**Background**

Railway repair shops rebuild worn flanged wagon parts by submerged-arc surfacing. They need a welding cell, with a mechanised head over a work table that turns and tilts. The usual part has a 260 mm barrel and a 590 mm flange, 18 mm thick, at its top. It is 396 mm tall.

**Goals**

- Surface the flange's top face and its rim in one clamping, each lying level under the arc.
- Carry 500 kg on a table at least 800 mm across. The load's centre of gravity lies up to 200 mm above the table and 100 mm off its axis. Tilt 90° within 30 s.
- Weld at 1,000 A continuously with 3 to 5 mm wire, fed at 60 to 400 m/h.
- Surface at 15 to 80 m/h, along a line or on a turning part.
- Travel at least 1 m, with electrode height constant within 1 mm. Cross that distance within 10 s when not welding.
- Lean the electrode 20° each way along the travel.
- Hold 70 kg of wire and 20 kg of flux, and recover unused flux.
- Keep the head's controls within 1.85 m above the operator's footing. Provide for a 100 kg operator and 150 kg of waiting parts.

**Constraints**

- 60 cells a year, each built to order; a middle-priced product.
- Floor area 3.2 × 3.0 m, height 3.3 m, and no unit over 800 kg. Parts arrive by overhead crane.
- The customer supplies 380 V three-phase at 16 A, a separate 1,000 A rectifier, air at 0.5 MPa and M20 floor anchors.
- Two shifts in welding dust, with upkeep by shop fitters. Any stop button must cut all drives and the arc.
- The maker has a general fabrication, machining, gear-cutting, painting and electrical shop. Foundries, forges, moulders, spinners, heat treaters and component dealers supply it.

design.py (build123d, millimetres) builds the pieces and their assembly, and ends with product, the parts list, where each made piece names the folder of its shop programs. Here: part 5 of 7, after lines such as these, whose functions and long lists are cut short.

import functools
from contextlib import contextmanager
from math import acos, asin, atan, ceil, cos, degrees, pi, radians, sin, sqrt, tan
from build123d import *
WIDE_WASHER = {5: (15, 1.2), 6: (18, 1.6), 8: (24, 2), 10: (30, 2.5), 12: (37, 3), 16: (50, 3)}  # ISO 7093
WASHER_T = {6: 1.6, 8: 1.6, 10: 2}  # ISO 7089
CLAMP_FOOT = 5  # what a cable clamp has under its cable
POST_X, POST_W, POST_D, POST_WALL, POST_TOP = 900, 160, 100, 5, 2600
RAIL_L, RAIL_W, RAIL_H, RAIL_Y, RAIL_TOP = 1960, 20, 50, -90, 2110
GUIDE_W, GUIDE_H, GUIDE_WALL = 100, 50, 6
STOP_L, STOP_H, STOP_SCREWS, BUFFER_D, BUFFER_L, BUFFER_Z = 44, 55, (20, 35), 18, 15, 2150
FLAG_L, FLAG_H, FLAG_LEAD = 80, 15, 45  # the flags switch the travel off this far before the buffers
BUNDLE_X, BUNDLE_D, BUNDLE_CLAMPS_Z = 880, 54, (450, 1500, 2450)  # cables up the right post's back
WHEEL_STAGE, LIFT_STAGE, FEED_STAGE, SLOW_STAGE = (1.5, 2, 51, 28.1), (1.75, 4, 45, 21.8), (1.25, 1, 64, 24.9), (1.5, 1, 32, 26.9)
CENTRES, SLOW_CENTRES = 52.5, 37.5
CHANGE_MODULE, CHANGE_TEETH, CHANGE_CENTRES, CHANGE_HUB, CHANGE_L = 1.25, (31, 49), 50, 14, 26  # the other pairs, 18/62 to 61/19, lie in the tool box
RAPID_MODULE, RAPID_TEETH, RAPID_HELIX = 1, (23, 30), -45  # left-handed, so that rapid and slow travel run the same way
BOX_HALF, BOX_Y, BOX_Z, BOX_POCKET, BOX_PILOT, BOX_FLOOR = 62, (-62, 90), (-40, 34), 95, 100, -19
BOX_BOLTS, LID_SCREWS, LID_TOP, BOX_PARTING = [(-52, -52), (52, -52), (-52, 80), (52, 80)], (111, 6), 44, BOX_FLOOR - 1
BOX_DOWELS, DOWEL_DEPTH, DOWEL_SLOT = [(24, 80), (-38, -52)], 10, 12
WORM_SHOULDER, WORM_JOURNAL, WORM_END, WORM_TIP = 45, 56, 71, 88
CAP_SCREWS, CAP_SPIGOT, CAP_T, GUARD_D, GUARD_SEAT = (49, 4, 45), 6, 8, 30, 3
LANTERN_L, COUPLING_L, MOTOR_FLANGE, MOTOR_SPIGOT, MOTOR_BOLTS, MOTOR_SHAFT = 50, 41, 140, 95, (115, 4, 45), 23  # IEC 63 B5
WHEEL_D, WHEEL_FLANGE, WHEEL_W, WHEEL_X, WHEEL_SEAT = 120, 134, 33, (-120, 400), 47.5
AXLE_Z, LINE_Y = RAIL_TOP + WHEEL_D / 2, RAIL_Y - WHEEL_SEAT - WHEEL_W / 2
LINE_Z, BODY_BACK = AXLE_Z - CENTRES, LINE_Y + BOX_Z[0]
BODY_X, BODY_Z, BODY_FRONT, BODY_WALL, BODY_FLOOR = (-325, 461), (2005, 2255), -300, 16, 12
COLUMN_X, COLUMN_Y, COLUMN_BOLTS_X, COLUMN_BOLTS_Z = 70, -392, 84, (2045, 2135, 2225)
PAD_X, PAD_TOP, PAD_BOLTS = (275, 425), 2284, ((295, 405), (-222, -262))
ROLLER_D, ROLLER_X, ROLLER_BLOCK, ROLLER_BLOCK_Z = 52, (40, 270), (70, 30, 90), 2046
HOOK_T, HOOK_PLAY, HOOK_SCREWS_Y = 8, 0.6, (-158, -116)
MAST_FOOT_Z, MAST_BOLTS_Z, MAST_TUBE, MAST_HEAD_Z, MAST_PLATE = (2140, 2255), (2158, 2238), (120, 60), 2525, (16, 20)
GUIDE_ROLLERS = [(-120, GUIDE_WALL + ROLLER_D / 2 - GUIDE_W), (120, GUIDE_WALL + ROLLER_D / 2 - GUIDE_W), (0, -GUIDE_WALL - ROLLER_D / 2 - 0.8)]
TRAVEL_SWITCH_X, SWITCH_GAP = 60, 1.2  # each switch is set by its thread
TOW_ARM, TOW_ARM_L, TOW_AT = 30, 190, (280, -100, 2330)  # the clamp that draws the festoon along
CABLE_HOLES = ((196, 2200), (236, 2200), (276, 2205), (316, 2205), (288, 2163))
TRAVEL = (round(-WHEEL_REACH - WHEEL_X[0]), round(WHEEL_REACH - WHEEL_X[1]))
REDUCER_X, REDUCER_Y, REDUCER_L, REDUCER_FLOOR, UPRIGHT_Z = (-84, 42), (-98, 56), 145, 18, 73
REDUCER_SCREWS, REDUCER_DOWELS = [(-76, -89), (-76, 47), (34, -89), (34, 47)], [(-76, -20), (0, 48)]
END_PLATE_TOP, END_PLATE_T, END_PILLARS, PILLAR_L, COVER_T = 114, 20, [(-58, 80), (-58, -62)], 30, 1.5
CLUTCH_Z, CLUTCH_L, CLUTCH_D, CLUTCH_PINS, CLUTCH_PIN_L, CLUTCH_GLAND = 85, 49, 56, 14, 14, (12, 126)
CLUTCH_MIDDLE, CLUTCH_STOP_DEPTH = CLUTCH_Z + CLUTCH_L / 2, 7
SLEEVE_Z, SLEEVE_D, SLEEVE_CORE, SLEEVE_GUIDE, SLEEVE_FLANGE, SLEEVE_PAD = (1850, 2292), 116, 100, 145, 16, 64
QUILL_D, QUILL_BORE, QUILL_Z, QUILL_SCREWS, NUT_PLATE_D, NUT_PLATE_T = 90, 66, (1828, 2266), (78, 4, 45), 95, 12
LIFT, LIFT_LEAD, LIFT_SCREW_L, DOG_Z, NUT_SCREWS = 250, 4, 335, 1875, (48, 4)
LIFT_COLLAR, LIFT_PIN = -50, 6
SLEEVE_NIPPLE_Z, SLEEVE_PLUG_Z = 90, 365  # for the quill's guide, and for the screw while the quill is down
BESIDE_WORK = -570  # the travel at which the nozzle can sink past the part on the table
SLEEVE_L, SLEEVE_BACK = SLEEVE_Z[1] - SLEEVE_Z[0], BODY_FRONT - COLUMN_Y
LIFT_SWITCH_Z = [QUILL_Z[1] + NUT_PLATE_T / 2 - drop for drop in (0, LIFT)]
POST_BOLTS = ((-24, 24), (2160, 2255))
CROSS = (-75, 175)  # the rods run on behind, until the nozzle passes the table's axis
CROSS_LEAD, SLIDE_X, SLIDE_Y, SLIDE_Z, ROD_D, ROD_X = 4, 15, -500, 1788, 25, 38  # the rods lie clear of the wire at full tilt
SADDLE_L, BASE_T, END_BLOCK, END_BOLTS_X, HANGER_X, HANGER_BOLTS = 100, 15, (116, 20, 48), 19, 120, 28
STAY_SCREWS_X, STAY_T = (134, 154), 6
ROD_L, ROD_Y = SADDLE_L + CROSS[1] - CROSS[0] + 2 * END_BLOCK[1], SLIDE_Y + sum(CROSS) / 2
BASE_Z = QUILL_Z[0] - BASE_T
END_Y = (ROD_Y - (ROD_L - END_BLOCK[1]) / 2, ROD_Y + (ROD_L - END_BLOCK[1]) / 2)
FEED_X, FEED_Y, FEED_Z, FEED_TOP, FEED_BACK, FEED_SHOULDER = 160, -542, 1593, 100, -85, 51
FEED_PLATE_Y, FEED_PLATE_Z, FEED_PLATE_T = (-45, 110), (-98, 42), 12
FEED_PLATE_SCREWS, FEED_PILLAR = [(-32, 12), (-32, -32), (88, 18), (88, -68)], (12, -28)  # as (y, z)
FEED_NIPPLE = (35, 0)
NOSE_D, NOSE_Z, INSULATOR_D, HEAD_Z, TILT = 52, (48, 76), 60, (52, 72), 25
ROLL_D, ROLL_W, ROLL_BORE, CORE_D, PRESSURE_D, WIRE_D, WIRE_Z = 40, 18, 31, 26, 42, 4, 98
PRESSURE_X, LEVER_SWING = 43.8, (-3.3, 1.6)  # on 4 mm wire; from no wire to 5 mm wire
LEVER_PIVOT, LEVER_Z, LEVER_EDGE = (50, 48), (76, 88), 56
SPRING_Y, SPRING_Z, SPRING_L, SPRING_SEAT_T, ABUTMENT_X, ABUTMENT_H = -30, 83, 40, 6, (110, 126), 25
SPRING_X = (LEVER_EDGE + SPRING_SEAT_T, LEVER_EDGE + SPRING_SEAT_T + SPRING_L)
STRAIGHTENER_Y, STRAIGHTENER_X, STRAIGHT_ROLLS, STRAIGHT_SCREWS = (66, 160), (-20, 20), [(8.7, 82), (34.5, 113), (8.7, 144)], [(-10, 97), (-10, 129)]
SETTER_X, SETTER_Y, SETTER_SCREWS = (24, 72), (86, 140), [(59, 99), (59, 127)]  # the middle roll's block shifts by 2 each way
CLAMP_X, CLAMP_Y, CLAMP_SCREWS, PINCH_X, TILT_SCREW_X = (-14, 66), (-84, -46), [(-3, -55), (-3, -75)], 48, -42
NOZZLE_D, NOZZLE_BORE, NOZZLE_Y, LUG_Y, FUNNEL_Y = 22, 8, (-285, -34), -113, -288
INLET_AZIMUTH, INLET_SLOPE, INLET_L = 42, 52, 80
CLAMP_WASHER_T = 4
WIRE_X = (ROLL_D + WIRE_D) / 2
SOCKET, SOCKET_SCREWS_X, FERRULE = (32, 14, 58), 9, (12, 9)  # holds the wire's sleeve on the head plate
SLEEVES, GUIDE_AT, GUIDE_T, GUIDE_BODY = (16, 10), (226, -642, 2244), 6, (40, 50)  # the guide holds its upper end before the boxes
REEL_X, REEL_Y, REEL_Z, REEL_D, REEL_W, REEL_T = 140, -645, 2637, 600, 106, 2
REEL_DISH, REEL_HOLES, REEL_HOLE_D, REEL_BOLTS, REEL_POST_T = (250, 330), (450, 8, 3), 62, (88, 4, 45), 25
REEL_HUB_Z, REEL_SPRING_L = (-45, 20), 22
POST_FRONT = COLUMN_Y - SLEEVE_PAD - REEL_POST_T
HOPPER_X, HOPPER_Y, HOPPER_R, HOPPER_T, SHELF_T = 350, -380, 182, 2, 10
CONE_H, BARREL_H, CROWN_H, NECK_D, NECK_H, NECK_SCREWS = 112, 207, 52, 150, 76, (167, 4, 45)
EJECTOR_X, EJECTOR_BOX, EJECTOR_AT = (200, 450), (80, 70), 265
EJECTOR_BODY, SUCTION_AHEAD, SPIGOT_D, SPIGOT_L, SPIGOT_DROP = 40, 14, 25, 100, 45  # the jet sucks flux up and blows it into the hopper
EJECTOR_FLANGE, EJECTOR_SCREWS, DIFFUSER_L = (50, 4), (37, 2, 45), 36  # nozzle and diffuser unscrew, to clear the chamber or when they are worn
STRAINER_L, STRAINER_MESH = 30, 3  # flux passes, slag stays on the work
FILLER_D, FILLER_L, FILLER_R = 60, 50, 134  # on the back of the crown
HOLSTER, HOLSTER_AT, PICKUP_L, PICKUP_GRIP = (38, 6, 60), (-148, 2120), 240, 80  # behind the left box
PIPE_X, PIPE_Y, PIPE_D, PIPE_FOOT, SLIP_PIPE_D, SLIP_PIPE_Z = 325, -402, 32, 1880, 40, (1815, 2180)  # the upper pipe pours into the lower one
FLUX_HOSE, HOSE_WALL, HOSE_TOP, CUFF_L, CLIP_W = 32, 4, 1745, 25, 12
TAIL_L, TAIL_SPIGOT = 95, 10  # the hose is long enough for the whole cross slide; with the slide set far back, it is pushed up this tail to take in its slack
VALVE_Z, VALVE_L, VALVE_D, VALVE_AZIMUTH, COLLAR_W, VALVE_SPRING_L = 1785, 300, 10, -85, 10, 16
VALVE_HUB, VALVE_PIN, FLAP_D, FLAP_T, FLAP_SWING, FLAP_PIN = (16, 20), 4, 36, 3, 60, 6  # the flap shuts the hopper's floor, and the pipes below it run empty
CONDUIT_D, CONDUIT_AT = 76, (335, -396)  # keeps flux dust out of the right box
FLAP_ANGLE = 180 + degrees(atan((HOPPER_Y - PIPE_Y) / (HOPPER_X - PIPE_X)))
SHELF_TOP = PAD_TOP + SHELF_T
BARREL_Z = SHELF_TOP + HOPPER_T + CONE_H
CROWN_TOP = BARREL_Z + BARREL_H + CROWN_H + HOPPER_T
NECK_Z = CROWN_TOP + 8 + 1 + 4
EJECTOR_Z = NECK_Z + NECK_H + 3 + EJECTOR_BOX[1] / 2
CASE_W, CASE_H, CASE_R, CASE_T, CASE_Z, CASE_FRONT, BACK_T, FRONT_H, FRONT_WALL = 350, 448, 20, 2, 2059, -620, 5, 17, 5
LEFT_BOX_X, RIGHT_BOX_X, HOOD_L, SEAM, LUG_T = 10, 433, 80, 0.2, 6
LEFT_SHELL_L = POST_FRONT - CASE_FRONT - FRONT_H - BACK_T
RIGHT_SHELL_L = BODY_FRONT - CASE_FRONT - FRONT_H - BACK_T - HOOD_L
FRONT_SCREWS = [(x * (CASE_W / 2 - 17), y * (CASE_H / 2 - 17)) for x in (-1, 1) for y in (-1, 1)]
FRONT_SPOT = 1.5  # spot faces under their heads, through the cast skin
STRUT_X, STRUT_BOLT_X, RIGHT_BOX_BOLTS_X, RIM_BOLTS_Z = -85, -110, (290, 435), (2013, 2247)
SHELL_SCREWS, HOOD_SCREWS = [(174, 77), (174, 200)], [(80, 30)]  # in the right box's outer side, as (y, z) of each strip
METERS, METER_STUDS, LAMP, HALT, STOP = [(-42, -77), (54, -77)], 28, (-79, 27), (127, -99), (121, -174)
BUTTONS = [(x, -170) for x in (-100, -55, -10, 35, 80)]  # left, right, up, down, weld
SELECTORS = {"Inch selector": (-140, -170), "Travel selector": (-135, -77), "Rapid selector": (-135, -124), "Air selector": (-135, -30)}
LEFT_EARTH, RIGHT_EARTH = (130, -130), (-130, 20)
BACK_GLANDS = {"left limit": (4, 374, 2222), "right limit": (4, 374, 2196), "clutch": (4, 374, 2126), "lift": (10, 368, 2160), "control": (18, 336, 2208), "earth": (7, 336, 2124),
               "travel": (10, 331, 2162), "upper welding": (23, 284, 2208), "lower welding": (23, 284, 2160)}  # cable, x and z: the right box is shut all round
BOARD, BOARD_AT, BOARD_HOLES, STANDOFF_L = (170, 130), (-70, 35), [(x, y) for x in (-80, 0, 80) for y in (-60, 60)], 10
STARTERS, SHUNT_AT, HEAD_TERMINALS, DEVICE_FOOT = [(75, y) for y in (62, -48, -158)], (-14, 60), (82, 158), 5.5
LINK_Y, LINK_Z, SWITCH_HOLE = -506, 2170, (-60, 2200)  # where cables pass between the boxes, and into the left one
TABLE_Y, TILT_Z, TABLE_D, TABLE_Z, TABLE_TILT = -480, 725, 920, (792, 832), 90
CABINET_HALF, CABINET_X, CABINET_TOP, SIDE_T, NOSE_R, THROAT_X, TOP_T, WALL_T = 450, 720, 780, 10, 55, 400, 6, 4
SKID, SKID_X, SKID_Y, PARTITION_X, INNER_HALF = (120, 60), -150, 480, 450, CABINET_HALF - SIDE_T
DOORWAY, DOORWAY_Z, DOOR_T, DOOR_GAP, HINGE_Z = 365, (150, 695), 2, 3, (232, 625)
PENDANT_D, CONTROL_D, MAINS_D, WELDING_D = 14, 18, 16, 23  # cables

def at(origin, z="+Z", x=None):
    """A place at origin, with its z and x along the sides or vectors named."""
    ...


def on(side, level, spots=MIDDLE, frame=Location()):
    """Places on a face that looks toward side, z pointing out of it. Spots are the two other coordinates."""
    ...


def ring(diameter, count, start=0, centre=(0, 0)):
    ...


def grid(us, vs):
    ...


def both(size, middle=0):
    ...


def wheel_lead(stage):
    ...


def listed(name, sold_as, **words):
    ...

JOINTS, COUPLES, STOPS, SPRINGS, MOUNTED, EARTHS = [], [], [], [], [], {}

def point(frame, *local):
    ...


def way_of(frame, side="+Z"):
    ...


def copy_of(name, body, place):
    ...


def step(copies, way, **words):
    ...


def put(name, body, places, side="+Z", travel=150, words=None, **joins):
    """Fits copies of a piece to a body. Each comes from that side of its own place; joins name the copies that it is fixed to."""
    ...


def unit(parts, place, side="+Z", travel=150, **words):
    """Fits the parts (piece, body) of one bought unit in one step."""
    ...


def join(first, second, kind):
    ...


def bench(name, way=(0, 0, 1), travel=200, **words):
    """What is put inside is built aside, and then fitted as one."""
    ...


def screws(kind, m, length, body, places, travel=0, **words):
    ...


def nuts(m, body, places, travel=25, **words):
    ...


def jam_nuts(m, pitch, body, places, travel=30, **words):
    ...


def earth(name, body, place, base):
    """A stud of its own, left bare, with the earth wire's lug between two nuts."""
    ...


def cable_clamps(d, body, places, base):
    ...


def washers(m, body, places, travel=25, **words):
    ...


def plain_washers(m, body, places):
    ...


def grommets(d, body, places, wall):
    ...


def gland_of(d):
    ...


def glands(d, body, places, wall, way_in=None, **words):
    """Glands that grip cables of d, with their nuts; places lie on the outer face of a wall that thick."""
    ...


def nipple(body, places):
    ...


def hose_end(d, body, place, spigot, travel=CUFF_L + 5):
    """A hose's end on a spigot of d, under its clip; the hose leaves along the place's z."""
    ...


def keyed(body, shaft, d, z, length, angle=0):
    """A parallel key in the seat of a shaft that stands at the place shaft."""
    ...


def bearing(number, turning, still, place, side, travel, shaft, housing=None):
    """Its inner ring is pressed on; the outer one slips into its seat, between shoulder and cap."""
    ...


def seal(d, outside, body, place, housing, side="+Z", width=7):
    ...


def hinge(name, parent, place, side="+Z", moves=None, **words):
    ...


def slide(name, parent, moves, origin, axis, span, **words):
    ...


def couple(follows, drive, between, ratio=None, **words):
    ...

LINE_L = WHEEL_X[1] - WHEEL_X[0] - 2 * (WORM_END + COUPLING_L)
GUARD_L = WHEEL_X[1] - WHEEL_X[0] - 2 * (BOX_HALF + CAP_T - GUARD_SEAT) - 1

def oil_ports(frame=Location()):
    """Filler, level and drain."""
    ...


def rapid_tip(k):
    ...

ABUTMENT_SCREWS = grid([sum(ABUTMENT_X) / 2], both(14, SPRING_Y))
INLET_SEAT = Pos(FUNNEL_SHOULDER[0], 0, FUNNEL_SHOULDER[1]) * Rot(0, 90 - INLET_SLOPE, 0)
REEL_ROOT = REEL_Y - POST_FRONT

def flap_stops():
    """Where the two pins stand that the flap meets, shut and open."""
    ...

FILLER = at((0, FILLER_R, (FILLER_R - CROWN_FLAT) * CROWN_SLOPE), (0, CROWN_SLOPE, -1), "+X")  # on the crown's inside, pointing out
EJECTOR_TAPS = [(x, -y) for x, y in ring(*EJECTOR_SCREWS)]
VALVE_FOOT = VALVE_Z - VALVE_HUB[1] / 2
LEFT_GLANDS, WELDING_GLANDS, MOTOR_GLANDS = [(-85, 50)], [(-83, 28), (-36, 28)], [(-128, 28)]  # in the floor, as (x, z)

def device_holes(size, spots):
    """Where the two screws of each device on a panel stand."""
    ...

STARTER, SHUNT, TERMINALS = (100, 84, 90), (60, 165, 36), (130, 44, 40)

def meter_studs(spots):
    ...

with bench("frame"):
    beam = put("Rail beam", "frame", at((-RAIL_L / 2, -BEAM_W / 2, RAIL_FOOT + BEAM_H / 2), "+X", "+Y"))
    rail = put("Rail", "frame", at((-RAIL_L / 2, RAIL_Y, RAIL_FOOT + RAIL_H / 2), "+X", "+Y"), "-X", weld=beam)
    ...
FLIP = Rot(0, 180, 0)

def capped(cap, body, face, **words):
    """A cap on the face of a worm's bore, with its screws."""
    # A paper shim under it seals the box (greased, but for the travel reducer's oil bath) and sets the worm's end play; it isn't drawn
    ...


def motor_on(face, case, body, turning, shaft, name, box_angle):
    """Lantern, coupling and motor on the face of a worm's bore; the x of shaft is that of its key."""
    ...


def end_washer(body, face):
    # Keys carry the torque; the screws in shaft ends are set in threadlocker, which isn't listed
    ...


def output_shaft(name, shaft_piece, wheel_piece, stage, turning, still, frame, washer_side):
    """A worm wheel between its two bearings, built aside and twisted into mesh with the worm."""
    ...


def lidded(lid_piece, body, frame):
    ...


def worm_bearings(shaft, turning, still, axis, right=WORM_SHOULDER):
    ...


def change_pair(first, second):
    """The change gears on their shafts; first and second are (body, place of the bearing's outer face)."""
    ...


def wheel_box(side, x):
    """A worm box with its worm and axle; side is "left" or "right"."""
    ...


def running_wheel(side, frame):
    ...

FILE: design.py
def travel_reducer():
    """Slow stage, change gears, rapid stage and clutch, on the right worm box."""
    frame = at((WHEEL_X[1] + BOX_HALF, LINE_Y, LINE_Z), "+X", "+Y")
    main, slow = frame * Rot(0, 0, 90), frame * Pos(0, -CHANGE_CENTRES, 0) * Rot(0, 0, 90)
    upright = frame * at((-SLOW_CENTRES, -CHANGE_CENTRES, UPRIGHT_Z), "+Y", "+X")
    low, high = [y + CHANGE_CENTRES for y in REDUCER_Y]
    with bench("reducer housing", way_of(frame), 160):
        housing = put("Reducer housing", "carriage", frame)
        pilot = put("Pilot ring", "carriage", frame, "-Z", 20, press=housing)
        seal(15, 26, "carriage", frame, pilot, "-Z")  # keeps the reducer's oil and the worm box's grease apart
    screws("Cap screw", 6, 25, "carriage", on("+Z", REDUCER_FLOOR, ring(*CAP_SCREWS), frame))
    with bench("upright worm", way_of(upright), 180):
        worm = put("Upright worm", "travel motor", upright)
        keyed("travel motor", upright, 15, CHANGE_CENTRES + 8, 20)
        rapid_pinion = put("Rapid pinion", "travel motor", upright * Pos(0, 0, CHANGE_CENTRES), travel=100)
    bearing(6202, "travel motor", "carriage", upright * Pos(0, 0, low + 6), "-Z", 30, worm)
    bearing(6202, "travel motor", "carriage", upright * Pos(0, 0, high - 17), "+Z", 60, worm, housing)
    capped("Blind cap", "carriage", upright * FLIP * Pos(0, 0, -low))
    with bench("slow shaft", way_of(frame), 160, lead=wheel_lead(SLOW_STAGE), at=point(slow, 0, 0, 0)):
        shaft = put("Slow shaft", "slow shaft", slow)
        bearing(6202, "slow shaft", "carriage", slow * Pos(0, 0, 7), "-Z", 20, shaft)
        keyed("slow shaft", slow, 15, UPRIGHT_Z, 20)
        wheel = put("Slow worm wheel", "slow shaft", slow * Pos(0, 0, UPRIGHT_Z), travel=130)
        put("Shaft spacer", "slow shaft", slow, travel=110)
        bearing(6202, "slow shaft", "carriage", slow * Pos(0, 0, REDUCER_L), "+Z", 50, shaft)
    lead = pi * (rapid_tip(1) - 2 * RAPID_MODULE) / tan(radians(RAPID_HELIX))
    rapid = put("Rapid gear", "rapid gear", frame * Pos(0, 0, UPRIGHT_Z) * Rot(0, 0, 180 / RAPID_TEETH[1]), travel=90, words={"lead": lead, "at": point(frame, 0, 0, 0)})
    pin, pins = listed(f"Dowel 5x{CLUTCH_PIN_L}", f"ISO2338 5x{CLUTCH_PIN_L}"), grid([0], both(CLUTCH_PINS))
    put(pin, "rapid gear", on("+Z", UPRIGHT_Z + 11.9 - CLUTCH_PIN_L / 2, pins, main), travel=90, press=rapid)
    put("Circlip 14", "line shaft", main * Pos(0, 0, UPRIGHT_Z + 12), travel=70)
    keyed("line shaft", main, 14, CLUTCH_MIDDLE, 22)
    # The clutch joins the line shaft to the rapid gear or to the stub of the slow stage; it is drawn with the slow side on
    middle = main * Pos(0, 0, CLUTCH_MIDDLE)
    parts = (("Clutch field", "carriage", frame * Pos(0, 0, CLUTCH_MIDDLE)), ("Clutch rotor", "line shaft", middle), ("Clutch armature", "rapid gear", middle), ("Clutch armature", "line shaft", middle * FLIP))
    step([copy_of(*part) for part in parts], way_of(frame), travel=80)
    screws("Set screw", 6, 45, "carriage", on("+Y", CLUTCH_D / 2 - CLUTCH_STOP_DEPTH + 45, [(0, CLUTCH_MIDDLE)], frame))
    nuts(6, "carriage", on("+Y", REDUCER_Y[1], [(0, CLUTCH_MIDDLE)], frame))
    put("Clutch gland", "carriage", on("+Y", REDUCER_Y[1], [CLUTCH_GLAND], frame), travel=15)
    filler, *plugs = oil_ports(frame)
    put("Oil breather", "carriage", filler, travel=15)
    put("Oil plug", "carriage", plugs, travel=15)
    with bench("clutch stub", way_of(frame), 50):
        stub = put("Clutch stub", "line shaft", main)
        put(pin, "line shaft", on("-Z", CLUTCH_Z + CLUTCH_L + CLUTCH_PIN_L / 2, pins, main), travel=20, press=stub)
        bearing(6202, "line shaft", "carriage", main * Pos(0, 0, REDUCER_L), "+Z", 50, stub)
    put(listed("Dowel 6x20", "ISO2338 6x20"), "carriage", on("+Z", REDUCER_L - 10, REDUCER_DOWELS, frame), travel=20, press=housing)
    for body, shaft in (("slow shaft", slow), ("line shaft", main)):
        keyed(body, shaft, 12, REDUCER_L + 11 + CHANGE_L / 2, 20)
    # The housing's two faces are set in flange sealant, which isn't listed
    end = put("End plate", "carriage", frame * Pos(0, 0, REDUCER_L), travel=50)
    screws("Cap screw", 6, 30, "carriage", on("+Z", REDUCER_L + END_PLATE_T, REDUCER_SCREWS, frame))
    for shaft in (slow, main):
        seal(20, 30, "carriage", shaft * Pos(0, 0, REDUCER_L + END_PLATE_T - 7), end)
    pinion, gear = change_pair(("slow shaft", slow * Pos(0, 0, REDUCER_L + 11)), ("line shaft", main * Pos(0, 0, REDUCER_L + 11)))
    outer = REDUCER_L + END_PLATE_T + PILLAR_L + COVER_T
    put("Cover pillar", "carriage", on("+Z", REDUCER_L + END_PLATE_T, END_PILLARS, frame), travel=20)
    put("Travel gear cover", "carriage", frame * Pos(0, 0, outer) * FLIP, "-Z", 40)
    screws("Pan screw", 6, 12, "carriage", on("+Z", outer, END_PILLARS, frame))
    keyed("travel motor", upright, 11, high + 17.5, 14)
    motor, place = motor_on(upright * Pos(0, 0, high), "Travel motor", "carriage", "travel motor", upright * Pos(0, 0, high), "travel", 90)
    hinge("line shaft", "carriage", frame)
    hinge("slow shaft", "carriage", slow)
    hinge("travel motor", "carriage", upright)
    hinge("rapid gear", "carriage", frame)
    couple("slow shaft", "line shaft", [pinion, gear], -CHANGE_TEETH[1] / CHANGE_TEETH[0])
    couple("travel motor", "slow shaft", [worm, wheel], SLOW_STAGE[2])
    couple("rapid gear", "travel motor", [rapid, rapid_pinion], -RAPID_TEETH[0] / RAPID_TEETH[1])
    return motor, place


def follower(name, place, track=None):
    _, roller = unit([("Follower stud", "carriage"), ("Follower roller", name)], place, travel=45)
    hinge(name, "carriage", place)
    if track:
        couple(name, "travel", [roller, track], friction=True)


def carriage():
    """The carriage with its wheels, rollers, mast and travel drive."""
    body = put("Carriage body", "carriage", at((0, BODY_BACK, 0), "-Y", "+X"))
    grommets(30, "carriage", on("+Y", BODY_BACK, CABLE_HOLES), body)
    with bench("right wheel box", (0, 1, 0), 60):
        right, right_worm, right_gear = wheel_box("right", WHEEL_X[1])
        motor, place = travel_reducer()
    screws("Cap screw", 8, 90, "carriage", on("+Z", BOX_Z[1], BOX_BOLTS, right))
    line = at((WHEEL_X[0] + WORM_END + COUPLING_L, LINE_Y, LINE_Z), "+X", "+Z")
    with bench("line shaft", (-1, 0, 0), 40):
        put("Line shaft", "line shaft", line)
        for z, side, start in ((-13, "-Z", -COUPLING_L), (LINE_L + 13, "+Z", LINE_L)):
            keyed("line shaft", line, 11, z, 14)
            put("Coupling", "line shaft", line * Pos(0, 0, start), side, 40)
    put("Shaft guard", "carriage", line * Pos(0, 0, (LINE_L - GUARD_L) / 2), "-Z", GUARD_L + 10)
    with bench("left wheel box", (-1, 0, 0), 40):
        left, left_worm, left_gear = wheel_box("left", WHEEL_X[0])
    screws("Cap screw", 8, 90, "carriage", on("+Z", BOX_Z[1], BOX_BOLTS, left))
    put("Dowel 6x20", "carriage", [place for box in (left, right) for place in on("-Z", BOX_Z[0] + DOWEL_DEPTH, BOX_DOWELS, box)], travel=120, press=body)
    couple("right wheel", "travel", [running_wheel("right", right), rail], friction=True)  # the head's weight presses both wheels on the rail
    running_wheel("left", left)
    couple("line shaft", "right wheel", [right_worm, right_gear], WHEEL_STAGE[2] / WHEEL_STAGE[1])
    couple("left wheel", "line shaft", [left_gear, left_worm], WHEEL_STAGE[1] / WHEEL_STAGE[2])
    for k, x in enumerate(ROLLER_X):
        with bench(f"roller block {k + 1}", (0, 1, 0), 60):
            put("Roller block", "carriage", at((x, BODY_BACK, ROLLER_BLOCK_Z), "+Y", "-X"))
            follower(f"rail roller {k + 1}", Pos(x, RAIL_Y - RAIL_W / 2 - ROLLER_D / 2, ROLLER_BLOCK_Z + ROLLER_BLOCK[1] / 2), rail)
            jam_nuts(20, 1.5, "carriage", on("-Z", ROLLER_BLOCK_Z - ROLLER_BLOCK[1] / 2, [(x, RAIL_Y - RAIL_W / 2 - ROLLER_D / 2)]))
            side = at((x + ROLLER_BLOCK[0] / 2, 0, 0), "+X", "+Y")
            put("Safety hook", "carriage", side, travel=20)
            screws("Cap screw", 6, 20, "carriage", on("+Z", HOOK_T, grid(HOOK_SCREWS_Y, [ROLLER_BLOCK_Z]), side))
        screws("Sunk screw", 10, 30, "carriage", on("-Y", BODY_BACK - BODY_FLOOR - 1, grid(both(22, x), [ROLLER_BLOCK_Z])))
    foot_t, head_top = MAST_PLATE[0] - 1, MAST_HEAD_Z + MAST_PLATE[1]
    with bench("mast", (0, 1, 0), 60):
        tube = put("Mast tube", "carriage", Pos(COLUMN_X, BODY_BACK + foot_t + MAST_TUBE[1] / 2, MAST_FOOT_Z[0] + 10))
        put("Mast foot", "carriage", at((COLUMN_X, BODY_BACK + foot_t, 0), "-Y", "+X"), weld=tube)
        put("Mast head", "carriage", Pos(COLUMN_X, 0, MAST_HEAD_Z), weld=tube)
        seat_y = TOW_AT[1] - BUNDLE_D / 2 - CLAMP_FOOT
        arm = put("Tow arm", "carriage", at((COLUMN_X + MAST_TUBE[0] / 2, seat_y - TOW_ARM / 2, TOW_AT[2]), "+X"), travel=30, weld=tube)
        cable_clamps(BUNDLE_D, "carriage", on("+Y", seat_y, [TOW_AT[::2]]), arm)
        for k, (x, y) in enumerate(GUIDE_ROLLERS):
            follower(f"guide roller {k + 1}", Pos(COLUMN_X + x, y, head_top), guide if x else None)
        put(listed("Nut M20x1.5", "ISO4032 M20x1.5"), "carriage", on("-Z", MAST_HEAD_Z, GUIDE_ROLLERS, Pos(COLUMN_X, 0)), travel=30)
        spots = grid(both(TRAVEL_SWITCH_X, COLUMN_X), [-GUIDE_W / 2])
        switches = on("-Z", POST_TOP - GUIDE_WALL - FLAG_H - SWITCH_GAP, spots)
        put("Limit switch", "carriage", switches, travel=60)
        jam_nuts(12, 1, "carriage", on("+Z", head_top, spots), 40)
    screws("Cap screw", 12, 35, "carriage", on("+Y", BODY_BACK + foot_t, grid(both(COLUMN_BOLTS_X, COLUMN_X), MAST_BOLTS_Z)))
    return motor, place, switches


slide("travel", "frame", "carriage", (COLUMN_X, RAIL_Y, RAIL_TOP), (1, 0, 0), TRAVEL)
with bench("carriage", (1, 0, 0), 1500):
    TRAVEL_MOTOR, TRAVEL_GLAND, TRAVEL_SWITCHES = carriage()
for way, end, wheel in zip((-1, 1), TRAVEL, ("Running wheel-2", "Running wheel-1")):
    face = way * (RAIL_L / 2 - STOP_L)
    put("Rail stop", "frame", at((face, RAIL_Y, RAIL_TOP + STOP_H / 2), (way, 0, 0), (0, way, 0)), "+Y")
    screws("Cap screw", 8, 70, "frame", on("+Z", RAIL_TOP + STOP_H, [(face + way * s, RAIL_Y) for s in STOP_SCREWS]))
    STOPS.append({"joint": "travel", "at": end, "between": [wheel, put("Buffer", "frame", at((face, RAIL_Y, BUFFER_Z), (-way, 0, 0)), travel=20)]})


def lift():
    """Sleeve, quill, screw and lift drive."""
    foot, top = Pos(COLUMN_X, COLUMN_Y, SLEEVE_Z[0]), Pos(COLUMN_X, COLUMN_Y, QUILL_Z[1])
    frame = Pos(COLUMN_X, COLUMN_Y, SLEEVE_Z[1] - BOX_Z[0])
    axis = frame * at((0, CENTRES, 0), "-X", "-Y")
    sleeve = put("Lift sleeve", "carriage", foot)
    put("Wiper", "carriage", foot, "-Z", 20, press=sleeve)
    with bench("quill", travel=500):
        quill = put("Quill", "quill", Pos(COLUMN_X, COLUMN_Y, QUILL_Z[0]))
        with bench("lift nut", travel=80):
            put("Nut plate", "quill", top)
            lift_nut = put("Lift nut", "quill", top * Pos(0, 0, -3), "-Z", 20)
            screws("Sunk screw", 6, 25, "quill", on("+Z", NUT_PLATE_T, ring(*NUT_SCREWS), top))
        screws("Sunk screw", 6, 20, "quill", on("+Z", NUT_PLATE_T, ring(*QUILL_SCREWS), top))
    dog = put("Guide screw", "carriage", at((COLUMN_X - QUILL_D / 2 + 3.5, COLUMN_Y, DOG_Z), "-X"), travel=30)
    nuts(16, "carriage", on("-X", COLUMN_X - BOX_HALF - 4, [(COLUMN_Y, DOG_Z)]))
    switches = on("-X", COLUMN_X - NUT_PLATE_D / 2 - SWITCH_GAP, grid([COLUMN_Y], LIFT_SWITCH_Z))
    put("Limit switch", "carriage", switches, travel=30)
    jam_nuts(12, 1, "carriage", on("-X", COLUMN_X - BOX_HALF - 4, grid([COLUMN_Y], LIFT_SWITCH_Z)), 55)
    nipple("carriage", on("+X", BOX_HALF + 4, [(0, SLEEVE_NIPPLE_Z)], foot))
    put("Screw plug", "carriage", on("+X", BOX_HALF + 4, [(0, SLEEVE_PLUG_Z)], foot), travel=20)
    put("Dowel 6x20", "carriage", on("+Z", SLEEVE_L - DOWEL_DEPTH, BOX_DOWELS, foot), travel=20, press=sleeve)
    with bench("lift drive", travel=400):
        put("Worm box", "carriage", frame)
        nipple("carriage", on("+Y", BOX_Y[1] + 1, frame=frame))
        worm = put("Lift worm", "lift motor", axis, travel=160)
        shaft, wheel = output_shaft("lift shaft", "Lift shaft", "Lift worm wheel", LIFT_STAGE, "lift screw", "carriage", frame, "+Z")
        worm_bearings(worm, "lift motor", "carriage", axis)
        cover = lidded("Box lid", "carriage", frame)
        put("End cap", "carriage", frame * Pos(0, 0, LID_TOP - 7), travel=20, press=cover)
        capped("Blind cap", "carriage", axis * FLIP * Pos(0, 0, BOX_HALF))
        keyed("lift motor", axis, 11, (WORM_END + WORM_TIP) / 2, 14)
        motor, place = motor_on(axis * Pos(0, 0, BOX_HALF), "Head motor", "carriage", "lift motor", axis * Pos(0, 0, BOX_HALF), "lift", 180)
        collar = frame * Rot(0, 0, 90) * Pos(0, 0, LIFT_COLLAR)
        screw = put("Lift screw", "lift screw", collar, "-Z", 40)
        put(listed("Dowel 6x32", "ISO2338 6x32"), "lift screw", collar * at((-16, 0, LIFT_PIN), "+X"), travel=40, press=shaft)
    screws("Cap screw", 8, 90, "carriage", on("+Z", BOX_Z[1], BOX_BOLTS, frame))
    slide("lift", "carriage", "quill", point(foot, 0, 0, 0), (0, 0, 1), (-LIFT, 0), after={"travel": BESIDE_WORK})
    hinge("lift screw", "carriage", frame)
    hinge("lift motor", "carriage", axis)
    couple("lift screw", "lift", [screw, lift_nut], -360 / LIFT_LEAD, unit=True)
    couple("lift motor", "lift screw", [worm, wheel], -LIFT_STAGE[2] / LIFT_STAGE[1])
    STOPS.extend({"joint": "lift", "at": end, "between": [quill, dog]} for end in (-LIFT, 0))
    return motor, place, switches


def cross_slide():
    frame, rods = [at((SLIDE_X, y, SLIDE_Z), "-Y", "+X") for y in (SLIDE_Y, ROD_Y)]
    saddle = put("Saddle", "saddle", frame)
    put("Rod bush", "saddle", [place for side, level in (("+Z", SADDLE_L / 2), ("-Z", -SADDLE_L / 2)) for place in on(side, level, grid(both(ROD_X), [0]), frame)], travel=40, press=saddle)
    cross_nut = put("Cross nut", "saddle", frame * Pos(0, 0, SADDLE_L / 2), travel=50, press=saddle)
    screws("Set screw", 6, 8, "saddle", on("+Y", 22, [(0, SADDLE_L / 2 - 20)], frame))
    screw = put("Cross screw", "cross screw", rods, travel=ROD_L)
    put("Guide rod", "quill", [rods * Pos(x, 0, 0) for x in both(ROD_X)], travel=ROD_L)
    blocks = [put("End block", "quill", at((SLIDE_X, y, BASE_Z), "-Z", "+X"), side, 60) for y, side in zip(END_Y, ("+Y", "-Y"))]
    screws("Set screw", 6, 10, "quill", on("-Z", SLIDE_Z - ROD_D / 2 - 10, grid(both(ROD_X, SLIDE_X), END_Y)))
    hand = rods * Pos(0, 0, ROD_L / 2 + 1)
    put(listed("Dowel 4x28", "ISO2338 4x28"), "cross screw", hand * at((-14, 0, 8), "+X"), travel=35, press=put("Cross knob", "cross screw", hand, travel=40))
    slide("cross", "quill", "saddle", point(frame, 0, 0, 0), (0, 1, 0), CROSS)
    hinge("cross screw", "quill", frame)
    couple("cross screw", "cross", [screw, cross_nut], 360 / CROSS_LEAD, unit=True)
    STOPS.extend({"joint": "cross", "at": end, "between": [saddle, stop]} for end, stop in zip(CROSS, blocks))


with bench("lift", (0, -1, 0), 300):
    LIFT_MOTOR, LIFT_GLAND, LIFT_SWITCHES = lift()
screws("Cap screw", 12, 35, "carriage", on("-Y", BODY_FRONT - SLEEVE_FLANGE, grid(both(COLUMN_BOLTS_X, COLUMN_X), COLUMN_BOLTS_Z)), 220)
put("Slide base", "quill", Pos(0, 0, BASE_Z), "-Z", 40)
screws("Sunk screw", 8, 25, "quill", on("-Z", BASE_Z, ring(*QUILL_SCREWS, (COLUMN_X, COLUMN_Y))))
with bench("cross slide", (0, 0, -1), 60):
    cross_slide()
screws("Cap screw", 8, 60, "quill", on("-Z", BASE_Z - END_BLOCK[2], grid(both(END_BOLTS_X, SLIDE_X), END_Y)))

FEED = at((FEED_X, FEED_Y, FEED_Z), "-Y", "+X")

def feed_gearbox():
    worm_axis = FEED * at((0, CENTRES, 0), "+X", "-Y")
    keys, input_axis = worm_axis * Rot(0, 0, 90), FEED * Pos(0, 0, -CHANGE_CENTRES) * at((0, CENTRES, 0), "+X", "-Y") * Rot(0, 0, 90)
    put("Feed housing", "saddle", FEED)
    nipple("saddle", on("+Y", FEED_TOP, [FEED_NIPPLE], FEED))
    for name, piece_name, body, axis in (("feed worm", "Feed worm", "feed worm", worm_axis), ("input shaft", "Input shaft", "feed motor", input_axis)):
        with bench(name, (1, 0, 0), 180):
            shaft = put(piece_name, body, axis)
            worm_bearings(shaft, body, "saddle", axis, FEED_SHOULDER)
    _, wheel = output_shaft("feed shaft", "Feed shaft", "Feed worm wheel", FEED_STAGE, "feed roll", "saddle", FEED, "-Z")
    nose = lidded("Feed nose", "saddle", FEED)
    seal(30, 42, "saddle", FEED * Pos(0, 0, NOSE_Z[1] - 7), nose)
    end = FEED * at((BOX_HALF, 0, 0), "+X", "+Y")
    for body, axis in (("feed motor", input_axis), ("feed worm", keys)):
        keyed(body, axis, 12, BOX_HALF + CHANGE_L / 2, 20)
    end_plate = put("Feed end plate", "saddle", end, travel=50)
    screws("Sunk screw", 6, 20, "saddle", on("+Z", FEED_PLATE_T, FEED_PLATE_SCREWS, end))
    for axis in (input_axis, keys):
        seal(20, 30, "saddle", axis * Pos(0, 0, BOX_HALF + FEED_PLATE_T - 7), end_plate)
    pinion, gear = change_pair(("feed motor", input_axis * Pos(0, 0, BOX_HALF)), ("feed worm", keys * Pos(0, 0, BOX_HALF)))
    outer = FEED_PLATE_T + PILLAR_L + COVER_T
    put("Cover pillar", "saddle", on("+Z", FEED_PLATE_T, [FEED_PILLAR], end), travel=20)
    put("Feed gear cover", "saddle", end * Pos(0, 0, outer) * FLIP, "-Z", 40)
    put("Clamp knob", "saddle", on("+Z", outer, [FEED_PILLAR], end), travel=25)
    keyed("feed motor", input_axis, 11, -(WORM_END + WORM_TIP) / 2, 14)
    face = input_axis * Rot(180, 0, 0) * Pos(0, 0, BOX_HALF)
    motor, place = motor_on(face, "Head motor", "saddle", "feed motor", face, "feed", 90)
    hinge("feed", "saddle", FEED, "-Z", moves="feed roll")
    hinge("feed worm", "saddle", worm_axis)
    hinge("feed motor", "saddle", input_axis)
    couple("feed worm", "feed", ["Feed worm-1", wheel], -FEED_STAGE[2])
    couple("feed motor", "feed worm", [pinion, gear], -CHANGE_TEETH[1] / CHANGE_TEETH[0])
    return motor, place, nose


def roll_head():
    """The plate that tilts on the gearbox's nose, with straightener, spring abutment and nozzle clamp."""
    face = FEED * Pos(0, 0, HEAD_Z[1])
    head = put("Head plate", "head", FEED * Pos(0, 0, HEAD_Z[0]))
    put("Straightener body", "head", face, travel=20)
    screws("Cap screw", 6, 35, "head", on("+Z", WIRE_Z - 6, STRAIGHT_SCREWS, FEED))
    put("Setting block", "head", face, travel=20)
    put("Clamp washer", "head", on("+Z", WIRE_Z - 6, SETTER_SCREWS, FEED), travel=20)
    screws("Cap screw", 8, 40, "head", on("+Z", WIRE_Z - 6 + CLAMP_WASHER_T, SETTER_SCREWS, FEED))
    for k, spot in enumerate(STRAIGHT_ROLLS):
        roll = put("Straightening roll", f"straightener {k + 1}", FEED * Pos(*spot, WIRE_Z), travel=20)
        put("Roll bush", f"straightener {k + 1}", FEED * Pos(*spot, WIRE_Z), travel=20, press=roll)
        put("Shoulder screw 12", "head", FEED * Pos(*spot, WIRE_Z - 6), travel=30)
        hinge(f"straightener {k + 1}", "head", FEED * Pos(*spot, WIRE_Z))
    top = STRAIGHTENER_Y[1] + SOCKET[1]
    put("Wire socket", "head", FEED * Pos(WIRE_X, top - SOCKET[1] / 2, HEAD_Z[0]), "+Y", 20)
    screws("Cap screw", 6, 25, "head", on("+Y", top, grid(both(SOCKET_SCREWS_X, WIRE_X), [sum(HEAD_Z) / 2]), FEED))
    put("Sleeve ferrule", "head", on("+Y", top - FERRULE[1], [(WIRE_X, WIRE_Z)], FEED), travel=20)
    screws("Set screw", 5, 6, "head", FEED * Pos(WIRE_X, top - FERRULE[1] / 2, WIRE_Z + FERRULE[0] / 2 + 6))
    put("Spring abutment", "head", FEED * at((sum(ABUTMENT_X) / 2, SPRING_Y + 22, HEAD_Z[1] + ABUTMENT_H / 2), "-Y", "+X"), "+Y", 20)
    screws("Cap screw", 8, 40, "head", on("+Z", HEAD_Z[1] + ABUTMENT_H, ABUTMENT_SCREWS, FEED))
    put("Nozzle clamp", "head", FEED * at((sum(CLAMP_X) / 2, CLAMP_Y[0], HEAD_Z[1] + 22.5), "+Y", "+X"), "-Y", 20)
    screws("Cap screw", 6, 60, "head", on("+Z", HEAD_Z[1] + 45, CLAMP_SCREWS, FEED))
    return head


def pressure_lever(feed_roll):
    pivot, along = FEED * Pos(*LEVER_PIVOT, HEAD_Z[1]), FEED * at((0, SPRING_Y, SPRING_Z), "+X")
    put("Lever spacer", "head", pivot, travel=20)
    with bench("pressure lever", way_of(FEED), 50):
        lever = put("Pressure lever", "pressure lever", FEED * Pos(0, 0, LEVER_Z[0]))
        axis = FEED * Pos(PRESSURE_X, 0, WIRE_Z)
        pin = put("Roll pin", "pressure lever", FEED * Pos(PRESSURE_X, 0, 0), travel=20, press=lever)
        with bench("pressure roll", way_of(FEED), 30):
            roll = put("Pressure roll", "pressure roll", axis)
            for z, side in ((-ROLL_W / 2, "-Z"), (0, "+Z")):
                bearing(6200, "pressure lever", "pressure roll", axis * Pos(0, 0, z), side, 20, pin, roll)
        washers(5, "pressure lever", axis * Pos(0, 0, ROLL_W / 2))
        screws("Cap screw", 5, 10, "pressure lever", axis * Pos(0, 0, ROLL_W / 2 + WIDE_WASHER[5][1]))
        put(listed("Dowel 6x12", "ISO2338 6x12"), "pressure lever", along * Pos(0, 0, LEVER_EDGE - 8), travel=20, press=lever)
        put("Spring seat", "pressure lever", along * Pos(0, 0, SPRING_X[0]) * FLIP, "-Z", 20)
        spring = put("Pressure spring", "pressure lever", along * Pos(0, 0, SPRING_X[0]), travel=20)
        put("Spring seat", "head", along * Pos(0, 0, SPRING_X[1]), travel=20)
    put("Shoulder screw 16", "head", pivot, travel=45)
    put("Pressure knob", "head", along * Pos(0, 0, SPRING_X[1] + SPRING_SEAT_T + 24), travel=35)
    # The wire holds the lever open and turns its roll; it is drawn as a cable
    hinge("pressure lever", "head", pivot, range=list(LEVER_SWING), holds_by="load")
    hinge("pressure roll", "pressure lever", FEED * Pos(PRESSURE_X, 0, WIRE_Z))
    SPRINGS.append({"copy": spring, "from": ["pressure lever", point(along, 0, 0, SPRING_X[0])], "to": ["head", point(along, 0, 0, SPRING_X[1])]})
    STOPS.append({"joint": "pressure lever", "at": LEVER_SWING[0], "between": [roll, feed_roll]})


NOZZLE = Pos(point(FEED, WIRE_X, 0, WIRE_Z))
INLET = NOZZLE * Pos(0, 0, FUNNEL_Y) * Rot(0, 0, INLET_AZIMUTH) * INLET_SEAT
LUGS = [NOZZLE * at((way * 15, 32, LUG_Y), (way, 0, 0), (0, 0.6 * way, -0.8)) for way in (1, -1)]
LUGS.append(LUGS[0] * Pos(0, 0, 5) * Rot(0, 0, 65))  # the two on the right carry the current, the left one the voltmeter's lead


def nozzle():
    tube = put("Nozzle", "head", NOZZLE * Pos(0, 0, NOZZLE_Y[0]))
    put("Current block", "head", NOZZLE * at((0, -16, LUG_Y), "+Y", "-X"), "+Y", solder=tube)  # silver solder, as on the funnel
    for place in LUGS:
        put("Cable lug", "head", place, travel=20)
    screws("Hex bolt", 16, 65, "head", LUGS[2] * Pos(0, 0, 5))
    nuts(16, "head", LUGS[1] * Pos(0, 0, 5))
    put("Contact tip", "head", NOZZLE * Pos(0, 0, NOZZLE_Y[0]), "-Z", 25)
    cup = NOZZLE * Pos(0, 0, FUNNEL_Y) * Rot(0, 0, INLET_AZIMUTH)
    with bench("funnel", (0, 0, -1), 120):
        inlet = put("Flux inlet", "head", INLET, travel=20, solder=put("Flux funnel", "head", cup))
        hose_end(FLUX_HOSE, "head", INLET * Pos(0, 0, INLET_L - CUFF_L) * Rot(0, 0, -90), inlet)
    screws("Set screw", 5, 6, "head", cup * at((-NOZZLE_D / 2 - 6, 0, 66), "-X"))


with bench("feed unit", (0, 0, -1), 40):
    FEED_MOTOR, FEED_GLAND, nose = feed_gearbox()
    insulator = put("Tilt insulator", "saddle", FEED * Pos(0, 0, NOSE_Z[0]), travel=80, press=nose)
    with bench("roll head", way_of(FEED), 80):
        head_plate = roll_head()
    put("Tilt insulator", "saddle", FEED * Pos(0, 0, NOSE_Z[1]) * FLIP, "-Z", 60, press=nose)
    screws("Cap screw", 8, 45, "head", on("+Y", 24, [(TILT_SCREW_X, sum(HEAD_Z) / 2)], FEED))
    spin = FEED * Rot(0, 0, 90) * Pos(0, 0, WIRE_Z)
    keyed("feed roll", spin, 16, 0, 20)
    with bench("feed roll", way_of(FEED), 40):
        sleeve = put("Roll insulator", "feed roll", spin, travel=30, glue=put("Roll hub", "feed roll", spin))
        feed_roll = put("Feed roll", "feed roll", spin, travel=30, glue=sleeve)
    washers(6, "feed roll", spin * Pos(0, 0, 12))
    screws("Cap screw", 6, 12, "feed roll", spin * Pos(0, 0, 12 + WIDE_WASHER[6][1]))
    pressure_lever(feed_roll)
    with bench("nozzle", (0, 0, -1), 60):
        nozzle()
    screws("Cap screw", 8, 35, "head", on("+Z", HEAD_Z[1] + 45, [(PINCH_X, sum(CLAMP_Y) / 2)], FEED))
    join("Nozzle-1", "Nozzle clamp-1", "clamp")
screws("Cap screw", 12, 75, "saddle", on("+Z", FEED_Z + FEED_TOP + 60, grid([SLIDE_X + HANGER_X], both(HANGER_BOLTS, SLIDE_Y))))
hinge("electrode tilt", "saddle", FEED, moves="head", range=list(both(TILT)), holds_by=[head_plate, insulator])

LEFT_BOX, RIGHT_BOX = at((LEFT_BOX_X, POST_FRONT, CASE_Z), "-Y", "+X"), at((RIGHT_BOX_X, BODY_FRONT, CASE_Z), "-Y", "+X")
REEL = at((REEL_X, REEL_Y, REEL_Z), "-Y", "+X")


def devices(name, size, body, frame, spots):
    put(name, body, on("+Z", 0, spots, frame), travel=330)
    screws("Pan screw", 4, 10, body, on("+Z", DEVICE_FOOT, device_holes(size, spots), frame))


def operators(name, body, frame, spots, wall, **words):
    """Panel devices in a wall whose outer face is the frame's z = 0."""
    put(name, body, on("+Z", 0, spots, frame), travel=60)
    put("Ring nut", body, on("-Z", -wall, spots, frame), travel=50, words=words)


def meters(name, body, frame, spot, wall):
    put(name, body, frame * Pos(*spot), travel=60)
    nuts(4, body, on("-Z", -wall, meter_studs([spot]), frame), 18)


def corner_lugs(frame, level, shell):
    turns = (Location(), Rot(0, 0, 180), Pos(0, 0, LUG_T) * FLIP, Pos(0, 0, LUG_T) * Rot(180, 0, 0))
    for turn, side in zip(turns, ("+Z", "+Z", "-Z", "-Z")):
        put("Corner lug", "carriage", frame * Pos(0, 0, level - LUG_T) * turn, side, 20, weld=shell)


def hopper():
    axis = Pos(HOPPER_X, HOPPER_Y, 0)
    shelf = put("Hopper shelf", "carriage", Pos(0, 0, PAD_TOP))
    put("Flux pipe", "carriage", Pos(PIPE_X, PIPE_Y, PIPE_FOOT), "-Z", 20, weld=shelf)
    pins = put("Dowel 6x12", "carriage", on("+Z", SHELF_TOP - 8, flap_stops()), travel=20, press=shelf)
    cone = put("Hopper cone", "carriage", axis * Pos(0, 0, SHELF_TOP + HOPPER_T), weld=shelf)
    barrel = put("Hopper barrel", "carriage", axis * Pos(0, 0, BARREL_Z), weld=cone)
    delivery = put("Suction spigot", "carriage", DELIVERY, travel=30, weld=barrel)
    upside_down = axis * Pos(0, 0, CROWN_TOP - HOPPER_T) * FLIP
    crown = put("Hopper crown", "carriage", upside_down, "-Z", weld=barrel)
    put("Crown ring", "carriage", axis * Pos(0, 0, CROWN_TOP), weld=crown)
    filler = upside_down * FILLER * Pos(0, 0, -3)
    put("Filler cap", "carriage", filler * Pos(0, 0, FILLER_L), travel=25, press=put("Filler tube", "carriage", filler, travel=30, weld=crown))
    with bench("flux valve", travel=950):
        rod = put("Valve rod", "flux valve", axis * Pos(0, 0, VALVE_FOOT) * Rot(0, 0, VALVE_AZIMUTH))
        flap = put("Valve flap", "flux valve", axis * Pos(0, 0, SHELF_TOP) * Rot(0, 0, FLAP_ANGLE), travel=20, weld=rod)
    under, reach = axis * Pos(0, 0, PAD_TOP) * Rot(180, 0, 0), PAD_TOP - VALVE_FOOT + 10
    drag = put(listed("Washer M10", "ISO7089 M10"), "flux valve", under, travel=reach)
    collar = under * Pos(0, 0, WASHER_T[10] + VALVE_SPRING_L)
    put("Valve spring", "flux valve", under * Pos(0, 0, WASHER_T[10]), travel=reach)
    put("Set collar", "flux valve", collar, travel=reach)
    screws("Set screw", 5, 6, "flux valve", collar * at((VALVE_D / 2 + 6, 0, COLLAR_W / 2), "+X"))
    hinge("flux valve", "carriage", axis * Pos(0, 0, SHELF_TOP), range=[0, FLAP_SWING], holds_by=[drag, shelf])
    STOPS.extend({"joint": "flux valve", "at": end, "between": [flap, pin]} for end, pin in zip((0, FLAP_SWING), pins))
    put("Filter bag", "carriage", axis * Pos(0, 0, CROWN_TOP + 8))
    with bench("ejector", travel=40):
        foot = put("Neck ring", "carriage", axis * Pos(0, 0, NECK_Z - 4))
        neck = put("Hopper neck", "carriage", axis * Pos(0, 0, NECK_Z), weld=foot)
        top = put("Neck lid", "carriage", axis * Pos(0, 0, NECK_Z + NECK_H), weld=neck)
        box = put("Ejector box", "carriage", at((EJECTOR_X[0], HOPPER_Y, EJECTOR_Z), "+X", "+Y"), "+Y", weld=top)
        with bench("suction chamber", (-1, 0, 0), 100):
            chamber = put("Ejector body", "carriage", at((EJECTOR_AT, HOPPER_Y - EJECTOR_BOX[0] / 2 + 3, EJECTOR_Z), "+Y", "+X"), weld=box)
            spigot = put("Suction spigot", "carriage", SUCTION, travel=30, weld=chamber)
        put("Suction end", "carriage", at((EJECTOR_X[0], HOPPER_Y, EJECTOR_Z), "-X", "+Y"), weld=[box, spigot])
        put("Ejector end", "carriage", at((EJECTOR_X[1], HOPPER_Y, EJECTOR_Z), "+X", "+Y"), weld=box)
        jet = at((EJECTOR_AT, HOPPER_Y - EJECTOR_BOX[0] / 2, EJECTOR_Z), "-Y")
        put("Ejector nozzle", "carriage", jet, travel=50)
        diffuser = put("Ejector diffuser", "carriage", DIFFUSER, travel=50)
        screws("Cap screw", 5, 16, "carriage", on("+Z", EJECTOR_FLANGE[1], ring(*EJECTOR_SCREWS), jet) + on("+Z", EJECTOR_FLANGE[1], EJECTOR_TAPS, DIFFUSER), DIFFUSER_L)
    screws("Cap screw", 5, 12, "carriage", on("+Z", NECK_Z, ring(*NECK_SCREWS), axis), 180)
    put("Air elbow", "carriage", AIR_ELBOW, travel=20)
    for place, length, stub in ((DIFFUSER, DIFFUSER_L, diffuser), (DELIVERY, SPIGOT_L, delivery), (SUCTION, SPIGOT_L, spigot)):
        hose_end(SPIGOT_D, "carriage", place * Pos(0, 0, length - CUFF_L), stub)


AIR_ELBOW = at((EJECTOR_AT, HOPPER_Y - EJECTOR_BOX[0] / 2 - 16, EJECTOR_Z), "-Y", (1, 0, -0.4))
SUCTION = at((EJECTOR_AT - EJECTOR_BODY / 2, HOPPER_Y - SUCTION_AHEAD, EJECTOR_Z), "-X")
DIFFUSER = at((EJECTOR_AT, HOPPER_Y + EJECTOR_BOX[0] / 2, EJECTOR_Z), "+Y")
DELIVERY = at((HOPPER_X + 4 - HOPPER_R, HOPPER_Y, BARREL_Z + BARREL_H - SPIGOT_DROP), "-X")
PICKUP = Pos(HOLSTER_AT[0], POST_FRONT + HOLSTER[0] / 2, HOLSTER_AT[1])
GUIDE_TOP = Pos(GUIDE_AT) * Pos(0, 0, GUIDE_T + GUIDE_BODY[1])

with bench("sliding pipe", (1, 0, 0), 100):
    pipe = put("Sliding pipe", "quill", Pos(PIPE_X, PIPE_Y, SLIP_PIPE_Z[0]))
    put("Pipe stay", "quill", Pos(0, 0, QUILL_Z[0]), "-X", 30, weld=pipe)
    tail = put("Hose tail", "quill", Pos(PIPE_X, PIPE_Y, SLIP_PIPE_Z[0]), "-Z", 20, weld=pipe)
    hose_end(FLUX_HOSE, "quill", at((PIPE_X, PIPE_Y, HOSE_TOP), "-Z", "+Y"), tail, TAIL_L)
    put("Pipe wiper", "quill", Pos(PIPE_X, PIPE_Y, SLIP_PIPE_Z[1]), travel=20, press=pipe)
screws("Sunk screw", 6, 20, "quill", on("-Z", BASE_Z, grid(STAY_SCREWS_X, [PIPE_Y])))
with bench("right box", travel=500):
    RIGHT_PANEL = RIGHT_BOX * Pos(0, 0, BACK_T)
    back = put("Right back", "carriage", RIGHT_BOX)
    shell = put("Right shell", "carriage", RIGHT_PANEL, weld=back)
    earth("right box", "carriage", RIGHT_PANEL * Pos(*RIGHT_EARTH), back)
    for d, spots in ((WELDING_D, WELDING_GLANDS), (10, MOTOR_GLANDS)):
        glands(d, "carriage", on("-Y", -CASE_H / 2, spots, RIGHT_PANEL), CASE_T)
    put("Flux conduit", "carriage", Pos(*CONDUIT_AT, CASE_Z - CASE_H / 2 + CASE_T), "-Y", 200, weld=shell)
    hood = RIGHT_PANEL * Pos(0, 0, RIGHT_SHELL_L)
    corner_lugs(RIGHT_BOX, BACK_T + RIGHT_SHELL_L + HOOD_L, put("Right hood", "carriage", hood, weld=shell))
    grommets(30, "carriage", on("-X", RIGHT_BOX_X - CASE_W / 2, [(LINK_Y, LINK_Z)]), shell)
    for frame, spots in ((RIGHT_PANEL, SHELL_SCREWS), (hood, HOOD_SCREWS)):  # the wiring is tied to them inside
        screws("Pan screw", 6, 12, "carriage", on("+X", CASE_W / 2, spots, frame))
        nuts(6, "carriage", on("-X", CASE_W / 2 - CASE_T, spots, frame), 15)
    for name, size, spots in (("Motor starter", STARTER, STARTERS), ("Shunt", SHUNT, [SHUNT_AT]), ("Terminal strip", TERMINALS, [HEAD_TERMINALS])):
        devices(name, size, "carriage", RIGHT_PANEL, spots)
screws("Cap screw", 8, 16, "carriage", on("-Y", BODY_FRONT - BACK_T, grid(RIGHT_BOX_BOLTS_X, RIM_BOLTS_Z)), 330)
for d, x, z in BACK_GLANDS.values():  # they come through the mouth of the carriage's pocket, beside the box; their nuts come from the front
    glands(d, "carriage", on("+Y", BODY_FRONT, [(x, z)]), BACK_T, {"path": [[0, 28, 0], [215 - x, 0, 0], [0, -400, 0]]}, words={"path": [[0, -42, 0], [420 - x, 0, 0], [0, -300, 0]]})
with bench("hopper", travel=540):
    hopper()
for x, aside in zip(PAD_BOLTS[0], (-200, 30)):
    screws("Hex bolt", 10, 25, "carriage", on("+Z", SHELF_TOP, grid([x], PAD_BOLTS[1])), words={"path": [[0, 0, 28], [aside, 0, 0]]})
with bench("valve lever", (0, 0, -1), 25):
    handle = Pos(HOPPER_X, HOPPER_Y, VALVE_Z) * Rot(0, 0, VALVE_AZIMUTH)
    hub = put("Valve hub", "flux valve", handle * Pos(0, 0, -VALVE_HUB[1] / 2))
    put("Valve lever", "flux valve", handle * at((VALVE_HUB[0] / 2, 0, 0), "+X"), travel=20, weld=hub)
    put("Valve knob", "flux valve", handle * at((VALVE_HUB[0] / 2 + VALVE_L, 0, 0), "+X"), travel=20)
put(listed("Dowel 4x16", "ISO2338 4x16"), "flux valve", on("+Y", -VALVE_HUB[0] / 2, frame=handle), travel=20, press=[hub, "Valve rod-1"])

put("Box strut", "carriage", at((STRUT_X, BODY_FRONT, 0), "-X", "-Y"), travel=250)
screws("Hex bolt", 8, 16, "carriage", on("-Y", BODY_FRONT - 4, grid([STRUT_BOLT_X], RIM_BOLTS_Z)))
with bench("left box", (0, -1, 0), 60):
    back = put("Left back", "carriage", LEFT_BOX)
    shell = put("Left shell", "carriage", LEFT_BOX * Pos(0, 0, BACK_T), weld=back)
    corner_lugs(LEFT_BOX, BACK_T + LEFT_SHELL_L, shell)
    put("Guide bracket", "carriage", Pos(0, 0, GUIDE_AT[2]), "+X", 20, weld=shell)
    with bench("wire guide", travel=30):
        wire_guide = put("Wire guide", "carriage", Pos(GUIDE_AT) * Pos(0, 0, GUIDE_T))
        put("Wire eyelet", "carriage", GUIDE_TOP, travel=20, glue=wire_guide)
    put(gland_of(SLEEVES[0]), "carriage", Pos(GUIDE_AT) * FLIP, travel=25)
    holster = put("Pickup holster", "carriage", PICKUP * Pos(0, 0, -HOLSTER[2]), "+Y", 20, weld=back)
    grommets(22, "carriage", on("+Y", POST_FRONT, [SWITCH_HOLE]), back)
    glands(10, "carriage", on("-Y", -CASE_H / 2, LEFT_GLANDS, LEFT_BOX * Pos(0, 0, BACK_T)), CASE_T)
    grommets(30, "carriage", on("+X", LEFT_BOX_X + CASE_W / 2, [(LINK_Y, LINK_Z)]), shell)
    earth("left box", "carriage", LEFT_BOX * Pos(*LEFT_EARTH, BACK_T), back)
    board = LEFT_BOX * Pos(*BOARD_AT, BACK_T)
    put("Board standoff", "carriage", on("+Z", 0, BOARD_HOLES, board), travel=20)
    screws("Pan screw", 3, 10, "carriage", on("-Z", -BACK_T, BOARD_HOLES, board))
    put("Relay board", "carriage", board * Pos(0, 0, STANDOFF_L), travel=130)
    screws("Pan screw", 3, 6, "carriage", on("+Z", STANDOFF_L + 1.6, BOARD_HOLES, board))
    put("Reel post", "carriage", at((0, POST_FRONT + REEL_POST_T, 0), "-Y", "+X"), "-Z", 30)
screws("Cap screw", 10, 45, "carriage", on("-Y", POST_FRONT - BACK_T, [(COLUMN_X + x, z) for x, z in grid(*POST_BOLTS)]))
screws("Cap screw", 8, 20, "carriage", on("-Y", POST_FRONT - BACK_T, grid([STRUT_BOLT_X], RIM_BOLTS_Z)))
nuts(8, "carriage", on("+Y", POST_FRONT + 4, grid([STRUT_BOLT_X], RIM_BOLTS_Z)))
with bench("pickup", travel=PICKUP_L + STRAINER_L + 10):
    put("Flux pickup", "carriage", PICKUP, rests=holster)
    put("Slag strainer", "carriage", PICKUP * Pos(0, 0, -PICKUP_L), "-Z", 15)
LEFT_FACE, RIGHT_FACE = [at((x, CASE_FRONT, CASE_Z), "-Y", "+X") for x in (LEFT_BOX_X, RIGHT_BOX_X)]
with bench("left front", (0, -1, 0), 70):
    put("Left front", "carriage", LEFT_FACE * FLIP)
    for name, spot in zip(("Ammeter", "Voltmeter"), METERS):
        meters(name, "carriage", LEFT_FACE, spot, FRONT_WALL)
    for name, spots in (("Signal lamp", [LAMP]), ("Red button", [HALT]), ("Stop button", [STOP]), ("Black button", BUTTONS), *[(name, [spot]) for name, spot in SELECTORS.items()]):
        operators(name, "carriage", LEFT_FACE, spots, FRONT_WALL)
put("Right front", "carriage", RIGHT_FACE * FLIP, "-Z", 40)
screws("Cap screw", 5, 25, "carriage", on("+Z", -FRONT_SPOT, FRONT_SCREWS, LEFT_FACE) + on("+Z", -FRONT_SPOT, FRONT_SCREWS, RIGHT_FACE))

put("Reel axle", "carriage", REEL, travel=40)
end_washer("carriage", REEL * Pos(0, 0, REEL_ROOT - REEL_POST_T) * FLIP)
with bench("reel", (0, -1, 0), 140):
    spin = REEL * Rot(0, 0, REEL_HOLES[2])
    hub = put("Reel hub", "reel", spin)
    put("Reel flange", "reel", spin * Pos(0, 0, -REEL_T) * FLIP, "-Z", 100)
    put("Reel flange", "reel", spin * Pos(0, 0, REEL_T), travel=40)
    screws("Hex bolt", 8, 30, "reel", on("+Z", REEL_T, ring(*REEL_BOLTS), spin))
    nuts(8, "reel", plain_washers(8, "reel", on("-Z", -16, ring(*REEL_BOLTS), spin)))
t = WIDE_WASHER[16][1]
brake = washers(16, "carriage", REEL * Pos(0, 0, REEL_HUB_Z[1]), 60)
put("Reel spring", "carriage", REEL * Pos(0, 0, REEL_HUB_Z[1] + t), travel=60)
washers(16, "carriage", REEL * Pos(0, 0, REEL_HUB_Z[1] + t + REEL_SPRING_L), 40)
put(listed("Lock nut M16", "ISO7040 M16"), "carriage", REEL * Pos(0, 0, REEL_HUB_Z[1] + 2 * t + REEL_SPRING_L), travel=30)
hinge("reel", "carriage", REEL, holds_by=[brake, hub])

PIVOT, TABLE = Pos(0, TABLE_Y, TILT_Z), Pos(0, TABLE_Y, 0)
NEAR_FACE = at((0, TABLE_Y - CABINET_HALF, 0), "-Y", "+X")
FAR_FACE = at((0, TABLE_Y + CABINET_HALF, 0), "+Y", "-X")
PANEL = at((PARTITION_X + WALL_T, TABLE_Y, 0), "+X", "+Y")
DOOR_FACE = at((CABINET_X, TABLE_Y, 0), "+X", "+Y")
DOOR_MIDDLE = DOORWAY / 2 - DOOR_GAP / 4
TRUNNIONS = [PIVOT * at((0, 0, 0), "-Y", "+X"), PIVOT * at((0, 0, 0), "+Y", "-X")]
